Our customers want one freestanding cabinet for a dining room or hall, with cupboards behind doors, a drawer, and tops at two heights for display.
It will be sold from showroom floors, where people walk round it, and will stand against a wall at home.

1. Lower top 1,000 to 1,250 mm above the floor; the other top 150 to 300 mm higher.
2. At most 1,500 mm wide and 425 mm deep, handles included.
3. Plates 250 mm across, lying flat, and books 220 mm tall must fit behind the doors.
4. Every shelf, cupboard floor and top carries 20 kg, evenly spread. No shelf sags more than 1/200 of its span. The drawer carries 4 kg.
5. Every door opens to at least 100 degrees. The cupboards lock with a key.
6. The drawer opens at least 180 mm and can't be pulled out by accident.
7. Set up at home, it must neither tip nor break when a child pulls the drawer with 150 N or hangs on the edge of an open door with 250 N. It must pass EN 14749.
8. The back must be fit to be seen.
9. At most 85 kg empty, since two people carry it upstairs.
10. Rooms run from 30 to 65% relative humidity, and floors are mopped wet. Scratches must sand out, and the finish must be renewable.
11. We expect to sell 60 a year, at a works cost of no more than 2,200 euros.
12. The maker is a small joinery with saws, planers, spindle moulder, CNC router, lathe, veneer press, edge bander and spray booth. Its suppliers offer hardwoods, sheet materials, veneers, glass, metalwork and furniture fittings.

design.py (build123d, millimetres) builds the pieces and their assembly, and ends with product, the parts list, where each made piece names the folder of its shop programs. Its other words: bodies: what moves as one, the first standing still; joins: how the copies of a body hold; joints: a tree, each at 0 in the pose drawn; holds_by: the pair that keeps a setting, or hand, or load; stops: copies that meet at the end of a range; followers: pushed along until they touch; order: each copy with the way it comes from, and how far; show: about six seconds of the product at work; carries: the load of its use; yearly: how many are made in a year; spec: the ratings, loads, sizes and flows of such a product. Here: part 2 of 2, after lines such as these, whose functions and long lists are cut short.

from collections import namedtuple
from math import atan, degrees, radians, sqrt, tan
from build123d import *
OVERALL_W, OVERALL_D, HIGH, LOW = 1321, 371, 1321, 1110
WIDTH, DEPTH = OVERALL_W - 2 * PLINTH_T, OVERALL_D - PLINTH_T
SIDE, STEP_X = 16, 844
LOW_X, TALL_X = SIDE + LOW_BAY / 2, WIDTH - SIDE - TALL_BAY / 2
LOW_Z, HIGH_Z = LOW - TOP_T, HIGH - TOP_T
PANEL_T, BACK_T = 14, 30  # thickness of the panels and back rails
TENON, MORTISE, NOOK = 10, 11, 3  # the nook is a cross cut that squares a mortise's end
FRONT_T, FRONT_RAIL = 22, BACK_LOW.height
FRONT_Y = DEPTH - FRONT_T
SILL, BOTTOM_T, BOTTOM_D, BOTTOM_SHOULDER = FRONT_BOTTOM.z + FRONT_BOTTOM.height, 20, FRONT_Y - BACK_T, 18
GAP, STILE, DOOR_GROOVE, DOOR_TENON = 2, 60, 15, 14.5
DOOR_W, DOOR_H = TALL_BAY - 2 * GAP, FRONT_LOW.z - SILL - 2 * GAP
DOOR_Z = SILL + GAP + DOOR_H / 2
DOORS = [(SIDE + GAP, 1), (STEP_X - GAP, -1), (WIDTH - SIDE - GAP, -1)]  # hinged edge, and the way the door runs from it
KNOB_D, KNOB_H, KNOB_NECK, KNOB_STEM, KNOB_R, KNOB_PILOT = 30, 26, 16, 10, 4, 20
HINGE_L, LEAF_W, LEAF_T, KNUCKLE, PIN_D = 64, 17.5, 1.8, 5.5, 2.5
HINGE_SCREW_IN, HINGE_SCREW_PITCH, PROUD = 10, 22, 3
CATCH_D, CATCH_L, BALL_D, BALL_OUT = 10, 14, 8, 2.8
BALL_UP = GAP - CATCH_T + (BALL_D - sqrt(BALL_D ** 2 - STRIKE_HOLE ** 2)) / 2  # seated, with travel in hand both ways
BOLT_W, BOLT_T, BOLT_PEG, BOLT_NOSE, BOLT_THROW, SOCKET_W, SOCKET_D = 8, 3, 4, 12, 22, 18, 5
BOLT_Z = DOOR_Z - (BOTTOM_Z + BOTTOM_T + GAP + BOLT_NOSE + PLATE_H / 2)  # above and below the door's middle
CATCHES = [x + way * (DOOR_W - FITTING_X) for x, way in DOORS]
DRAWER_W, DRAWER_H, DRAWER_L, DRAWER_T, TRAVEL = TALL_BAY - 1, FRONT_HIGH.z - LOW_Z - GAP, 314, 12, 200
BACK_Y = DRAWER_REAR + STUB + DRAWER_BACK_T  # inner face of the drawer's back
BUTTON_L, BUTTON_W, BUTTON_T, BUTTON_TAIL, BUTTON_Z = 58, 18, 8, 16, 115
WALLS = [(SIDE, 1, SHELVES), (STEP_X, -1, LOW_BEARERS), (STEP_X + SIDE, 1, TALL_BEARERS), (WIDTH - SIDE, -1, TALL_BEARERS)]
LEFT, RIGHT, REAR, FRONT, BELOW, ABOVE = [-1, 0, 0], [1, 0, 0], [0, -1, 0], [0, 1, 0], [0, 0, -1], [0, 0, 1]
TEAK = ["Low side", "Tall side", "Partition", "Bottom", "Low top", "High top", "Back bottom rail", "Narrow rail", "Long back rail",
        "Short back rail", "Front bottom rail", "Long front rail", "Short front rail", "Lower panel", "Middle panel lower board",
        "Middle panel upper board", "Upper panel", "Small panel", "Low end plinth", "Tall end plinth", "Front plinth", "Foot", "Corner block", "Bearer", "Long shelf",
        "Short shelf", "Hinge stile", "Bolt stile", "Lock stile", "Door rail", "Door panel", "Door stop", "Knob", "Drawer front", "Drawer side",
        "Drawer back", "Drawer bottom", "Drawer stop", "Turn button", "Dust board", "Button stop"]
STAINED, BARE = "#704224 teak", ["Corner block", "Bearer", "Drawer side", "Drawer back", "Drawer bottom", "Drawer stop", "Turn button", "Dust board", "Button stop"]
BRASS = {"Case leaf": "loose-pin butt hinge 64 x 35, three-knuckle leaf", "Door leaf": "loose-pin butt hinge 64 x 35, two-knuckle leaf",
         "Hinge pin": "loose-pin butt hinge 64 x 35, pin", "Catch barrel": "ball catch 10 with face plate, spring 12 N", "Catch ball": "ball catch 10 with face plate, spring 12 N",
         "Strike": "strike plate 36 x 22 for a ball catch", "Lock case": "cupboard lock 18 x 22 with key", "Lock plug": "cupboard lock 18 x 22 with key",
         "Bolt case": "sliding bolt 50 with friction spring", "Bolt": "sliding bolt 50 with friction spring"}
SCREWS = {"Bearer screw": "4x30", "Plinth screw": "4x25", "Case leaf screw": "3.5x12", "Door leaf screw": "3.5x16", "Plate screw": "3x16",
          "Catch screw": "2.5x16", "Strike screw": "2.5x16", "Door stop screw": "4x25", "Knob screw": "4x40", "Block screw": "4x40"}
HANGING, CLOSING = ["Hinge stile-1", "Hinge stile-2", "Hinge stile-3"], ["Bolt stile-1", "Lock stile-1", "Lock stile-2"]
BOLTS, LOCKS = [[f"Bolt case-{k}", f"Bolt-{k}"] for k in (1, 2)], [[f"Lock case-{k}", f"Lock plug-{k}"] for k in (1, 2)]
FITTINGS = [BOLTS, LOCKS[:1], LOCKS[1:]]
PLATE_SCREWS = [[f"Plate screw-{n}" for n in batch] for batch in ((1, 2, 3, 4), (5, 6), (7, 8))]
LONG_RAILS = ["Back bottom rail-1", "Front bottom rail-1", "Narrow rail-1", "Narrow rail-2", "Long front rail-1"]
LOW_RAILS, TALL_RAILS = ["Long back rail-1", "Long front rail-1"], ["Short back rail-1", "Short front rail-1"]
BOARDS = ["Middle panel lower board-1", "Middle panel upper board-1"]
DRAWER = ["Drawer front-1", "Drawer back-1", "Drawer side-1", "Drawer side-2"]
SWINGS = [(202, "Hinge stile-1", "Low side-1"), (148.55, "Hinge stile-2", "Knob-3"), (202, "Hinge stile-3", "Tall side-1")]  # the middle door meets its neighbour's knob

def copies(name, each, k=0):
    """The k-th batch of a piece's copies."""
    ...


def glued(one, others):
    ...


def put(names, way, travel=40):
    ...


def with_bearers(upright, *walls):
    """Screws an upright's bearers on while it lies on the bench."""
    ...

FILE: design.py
def door_steps(k, way):
    """Glues up a door, fits it out, hangs it and taps the hinge pins in."""
    out, back = [way, 0, 0], [-way, 0, 0]
    steps = [{"put": [HANGING[k]]}, put(copies("Door rail", 2, k), out), put(copies("Door panel", 1, k), out, DOOR_W),
             put([CLOSING[k]], out), put(copies("Door leaf", 2, k), back), put(copies("Door leaf screw", 6, k), back),
             *[put(unit, REAR, 60) for unit in FITTINGS[k]], put(PLATE_SCREWS[k], REAR), put(copies("Strike", 1, k), BELOW),
             put(copies("Strike screw", 2, k), BELOW), put(copies("Knob", 1, k), FRONT), put(copies("Knob screw", 1, k), REAR, 60)]
    return [put(copies("Case leaf", 2, k), out), put(copies("Case leaf screw", 6, k), out), put([f"Catch barrel-{k + 1}", f"Catch ball-{k + 1}"], ABOVE),
            put(copies("Catch screw", 2, k), ABOVE), {"group": f"door {k + 1}", "steps": steps},
            {"put": [f"@door {k + 1}"], "path": [[way * (GAP - 0.1), 0, 0], [0, 80, 0]], "aside": {f"Catch ball-{k + 1}": [0, 0, -BALL_UP]}},
            put(copies("Hinge pin", 2, k), ABOVE, HINGE_L + 10)]


product = {
    "name": "Stepped teak cabinet",
    "yearly": 60,
    "pieces": {
        **{name: {"folder": name.lower().replace(" ", "_"), "material": "teak", "finish": "teak" if name in BARE else STAINED} for name in TEAK},
        **{name: {"bought": unit, "material": "brass", "finish": "brass"} for name, unit in BRASS.items()},
        **{name: {"bought": f"WOOD {size}", "finish": "brass"} for name, size in SCREWS.items()},
        "Button screw": {"bought": "TAPPING 2.9x16"}, "Wave washer": {"bought": "DIN137 M3"}, "Strap screw": {"bought": "TAPPING 4.2x19"},
        "Wall strap": {"bought": "perforated steel fixing band 20 x 1 x 200", "material": "galvanised steel DX51D", "finish": "zinc steel"},
        "Dowel": {"bought": "fluted dowel 6 x 30", "material": "beech", "finish": "beech"},
    },
    "bodies": {
        "case": ["Tall side-1"],
        **{f"door {k + 1}": [HANGING[k], CLOSING[k], *PLATE_SCREWS[k], *[case for case, _ in FITTINGS[k]]] + [copy for name, each in (
            ("Door rail", 2), ("Door panel", 1), ("Door leaf", 2), ("Door leaf screw", 6),
            ("Strike", 1), ("Strike screw", 2), ("Knob", 1), ("Knob screw", 1)) for copy in copies(name, each, k)] for k in range(3)},
        **{f"ball {k}": [f"Catch ball-{k}"] for k in (1, 2, 3)},
        "bolt 1": ["Bolt-1"], "bolt 2": ["Bolt-2"], "key 2": ["Lock plug-1"], "key 3": ["Lock plug-2"],
        "drawer": DRAWER + ["Drawer bottom-1", "Knob-4", "Knob screw-4", "Button screw-1", "Wave washer-1"],
        "button": ["Turn button-1"],
    },
    "joins": [
        *glued("Low side-1", LONG_RAILS + ["Long back rail-1", "Bottom-1"]), *glued("Tall side-1", LONG_RAILS + TALL_RAILS + ["Bottom-1"]),
        *glued("Partition-1", LOW_RAILS + TALL_RAILS + ["Bottom-1"]), *glued("Bottom-1", LONG_RAILS[:2]),
        *glued("Low top-1", LOW_RAILS), *glued("High top-1", TALL_RAILS), *glued("Dust board-1", ["Partition-1", "Tall side-1", "Long front rail-1"]),
        *glued("Front plinth-1", ["Front bottom rail-1", "Low end plinth-1", "Tall end plinth-1"]),
        *[join for k in range(4) for join in glued(f"Foot-{k + 1}", [LONG_RAILS[k // 2], *copies("Dowel", 2, k)])],
        *[join for k in range(4) for join in glued(f"Corner block-{k + 1}", [LONG_RAILS[k // 2], "Bottom-1", ("Low side-1", "Tall side-1")[k % 2]])],
        *[[f"Foot-{k}", f"Corner block-{k}", "glue"] for k in (1, 2)], *glued("Front plinth-1", copies("Foot", 2, 1)),
        *[join for k in range(2) for join in glued(LONG_RAILS[k], copies("Dowel", 4, k))],
        *[join for k in range(6) for join in glued(f"Dowel-{k + 9}", [LOW_RAILS[k // 3], "Low top-1"])],
        *[join for k in range(4) for join in glued(f"Dowel-{k + 15}", [TALL_RAILS[k // 2], "High top-1"])],
        *[join for k, pair in enumerate((("Low side-1", "Low top-1"), ("Partition-1", "High top-1"), ("Tall side-1", "High top-1")))
          for dowel in copies("Dowel", 3, k + 6) for join in glued(dowel, pair)],
        *[join for k in range(3) for upright in (HANGING[k], CLOSING[k]) for join in glued(upright, copies("Door rail", 2, k))],
        *glued(DRAWER[0], DRAWER[2:] + ["Drawer bottom-1"]), *glued(DRAWER[1], DRAWER[2:]),
        # The back panels stand on their lower edges, and are also captive in their grooves
        ["Lower panel-1", "Back bottom rail-1", "rests"], [BOARDS[0], "Narrow rail-1", "rests"], [*BOARDS, "glue"],
        ["Upper panel-1", "Narrow rail-2", "rests"], ["Small panel-1", "Upper panel-1", "rests"],
        *glued("Dust board-1", copies("Drawer stop", 2)), ["Button stop-1", "Short front rail-1", "glue"],
        *[[f"{shelf}-{k + 1}", f"Bearer-{n + k}", "rests"] for shelf, ends in (("Long shelf", (1, 3)), ("Short shelf", (6, 9))) for n in ends for k in (0, 1)],
        *[[f"Hinge pin-{k}", f"Case leaf-{k}", "press"] for k in range(1, 7)],
    ],
    "joints": [
        *[{"name": f"door {k + 1}", "type": "hinge", "on": "case", "moves": f"door {k + 1}", "at": [x - way * GAP / 2, DEPTH + PROUD, DOOR_Z],
           "axis": [0, 0, way], "range": [0, SWINGS[k][0]]} for k, (x, way) in enumerate(DOORS)],
        *[{"name": f"catch {k + 1}", "type": "slide", "on": "case", "moves": f"ball {k + 1}", "at": [x, DEPTH - FRONT_T / 2, SILL],
           "axis": ABOVE, "range": [-BALL_UP, BALL_OUT - BALL_UP]} for k, x in enumerate(CATCHES)],
        *[{"name": f"key {k + 1}", "type": "hinge", "on": f"door {k + 1}", "moves": f"key {k + 1}", "at": [CATCHES[k], FRONT_Y, DOOR_Z],
           "axis": [0, -DOORS[k][1], 0], "range": [0, 90], "holds_by": LOCKS[k - 1]} for k in (1, 2)],
        *[{"name": f"bolt {k + 1}", "type": "slide", "on": "door 1", "moves": f"bolt {k + 1}", "at": [CATCHES[0], FRONT_Y, DOOR_Z + up * BOLT_Z],
           "axis": [0, 0, up], "range": [0, BOLT_THROW], "holds_by": BOLTS[k]} for k, up in enumerate((1, -1))],
        # With the button turned aside, the drawer runs on past this range and comes out
        {"name": "drawer", "type": "slide", "on": "case", "moves": "drawer", "at": [TALL_X, DEPTH, LOW_Z], "axis": FRONT, "range": [0, TRAVEL]},
        {"name": "button", "type": "hinge", "on": "drawer", "moves": "button", "at": [TALL_X, BACK_Y, LOW_Z + BUTTON_Z], "axis": FRONT,
         "holds_by": ["Wave washer-1", "Turn button-1"]},
    ],
    "stops": [
        *[{"joint": f"door {k + 1}", "at": 0, "between": [CLOSING[k], "Bottom-1"]} for k in range(3)],
        *[{"joint": f"door {k + 1}", "at": 0, "between": [f"Door rail-{n}", f"Door stop-{k + 1}"]} for k, n in enumerate((2, 3, 5))],
        *[{"joint": f"door {k + 1}", "at": angle, "between": pair} for k, (angle, *pair) in enumerate(SWINGS)],
        {"joint": "drawer", "at": 0, "between": ["Drawer side-1", "Drawer stop-1"]},
        {"joint": "drawer", "at": TRAVEL, "between": ["Turn button-1", "Button stop-1"]},
    ],

    "followers": [{"joint": f"catch {k}", "between": [f"Catch ball-{k}", f"Strike-{k}"], "toward": 1} for k in (1, 2, 3)],

    "order": [
        # The case is glued up in four stages, and each sets before the next. First the base, whose blocks and rails stand level on the bench:
        {"put": ["Bottom-1"]}, put(copies("Corner block", 4), BELOW), put(["Back bottom rail-1"], REAR), put(["Front bottom rail-1"], FRONT),
        # The partition and what it carries:
        with_bearers("Partition", *WALLS[1:3]), put(["@partition"], ABOVE), put(["Dust board-1", *TALL_RAILS], RIGHT), put(["Button stop-1"], REAR),
        {"group": "front rail", "steps": [{"put": ["Long front rail-1"]}, put(copies("Door stop", 3), REAR), put(copies("Door stop screw", 6), REAR)]},
        put(["@front rail"], FRONT), put(["Small panel-1"], RIGHT),
        # The tall side, and the back, whose panels go in dry:
        with_bearers("Tall side", WALLS[3]), put(["@tall side"], RIGHT), put(["Block screw-2", "Block screw-4"], RIGHT, 60),
        {"put": copies("Narrow rail", 2), "path": [[-MORTISE, 0, 0], [0, -2 * BACK_T, 0]]},
        {"group": "middle panel", "steps": [{"put": BOARDS[:1]}, put(BOARDS[1:], ABOVE)]}, put(["@middle panel"], LEFT, WIDTH),
        put(["Lower panel-1", "Upper panel-1"], LEFT, WIDTH),
        # The low end:
        put(["Long back rail-1"], LEFT, STEP_X), with_bearers("Low side", WALLS[0]), put(["@low side"], LEFT), put(["Block screw-1", "Block screw-3"], LEFT, 60),
        put(["Low end plinth-1"], LEFT), put(copies("Plinth screw", 2, 0), RIGHT),
        put(["Tall end plinth-1"], RIGHT), put(copies("Plinth screw", 2, 1), LEFT), put(["Front plinth-1"], FRONT),
        put(copies("Dowel", 8), BELOW), put(copies("Foot", 4), BELOW), put(copies("Drawer stop", 2), ABOVE),
        {"group": "drawer", "steps": [{"put": [DRAWER[0]]}, put(["Knob-4"], FRONT), put(["Knob screw-4"], REAR, 60), put(["Drawer bottom-1"], REAR),
                                      put([DRAWER[1]], REAR), put([DRAWER[2]], LEFT), put([DRAWER[3]], RIGHT)]},
        put(["@drawer"], FRONT, DEPTH), put(["Turn button-1"], FRONT), put(["Wave washer-1"], FRONT), put(["Button screw-1"], FRONT),
        {"group": "high top", "steps": [{"put": ["High top-1"]}, put(["Wall strap-1"], BELOW), put(copies("Strap screw", 2), BELOW)]},
        put(copies("Dowel", 27)[8:], ABOVE), put(["Low top-1"], ABOVE), put(["@high top"], ABOVE),
        put(copies("Long shelf", 2) + copies("Short shelf", 2), FRONT, DEPTH),
        *[step for k, (x, way) in enumerate(DOORS) for step in door_steps(k, way)],
    ],
    "show": [
        {"move": {"drawer": TRAVEL, "door 3": 110}, "seconds": 1.2}, {"move": {"drawer": 0, "door 3": 0}, "seconds": 1},
        {"move": {"door 1": 120, "door 2": 110}, "seconds": 1.2}, {"move": {"door 1": 0}, "seconds": 0.9},
        {"move": {"bolt 1": BOLT_THROW, "bolt 2": BOLT_THROW}, "seconds": 0.3}, {"move": {"door 2": 0}, "seconds": 0.9},
        {"move": {"key 2": 90, "key 3": 90}, "seconds": 0.5},
    ],
    "carries": [{"on": copies("Long shelf", 2) + copies("Short shelf", 2), "newtons": 4 * 250}, {"on": ["Low top-1", "High top-1"], "newtons": 2 * 250},
                {"on": ["Bottom-1"], "newtons": 500}, {"on": ["Drawer bottom-1"], "newtons": 50}],
    "spec": {"size": [OVERALL_W, DEPTH + KNOB_H, HIGH], "grams": 73000,
             # The pulls on drawer and doors are for the cabinet strapped to its wall.
             "loads": [*[{"joint": f"door {k}", "newtons": 60} for k in (1, 2, 3)], {"joint": "drawer", "newtons": 200},
                       {"on": "Lock stile-2", "newtons": 300, "way": BELOW, "at": [CATCHES[2], DEPTH - FRONT_T / 2, DOOR_Z + DOOR_H / 2]},
                       {"on": "Knob-4", "newtons": 200, "way": FRONT, "at": [TALL_X, DEPTH + KNOB_H, LOW_Z + DRAWER_H / 2]}]},
}
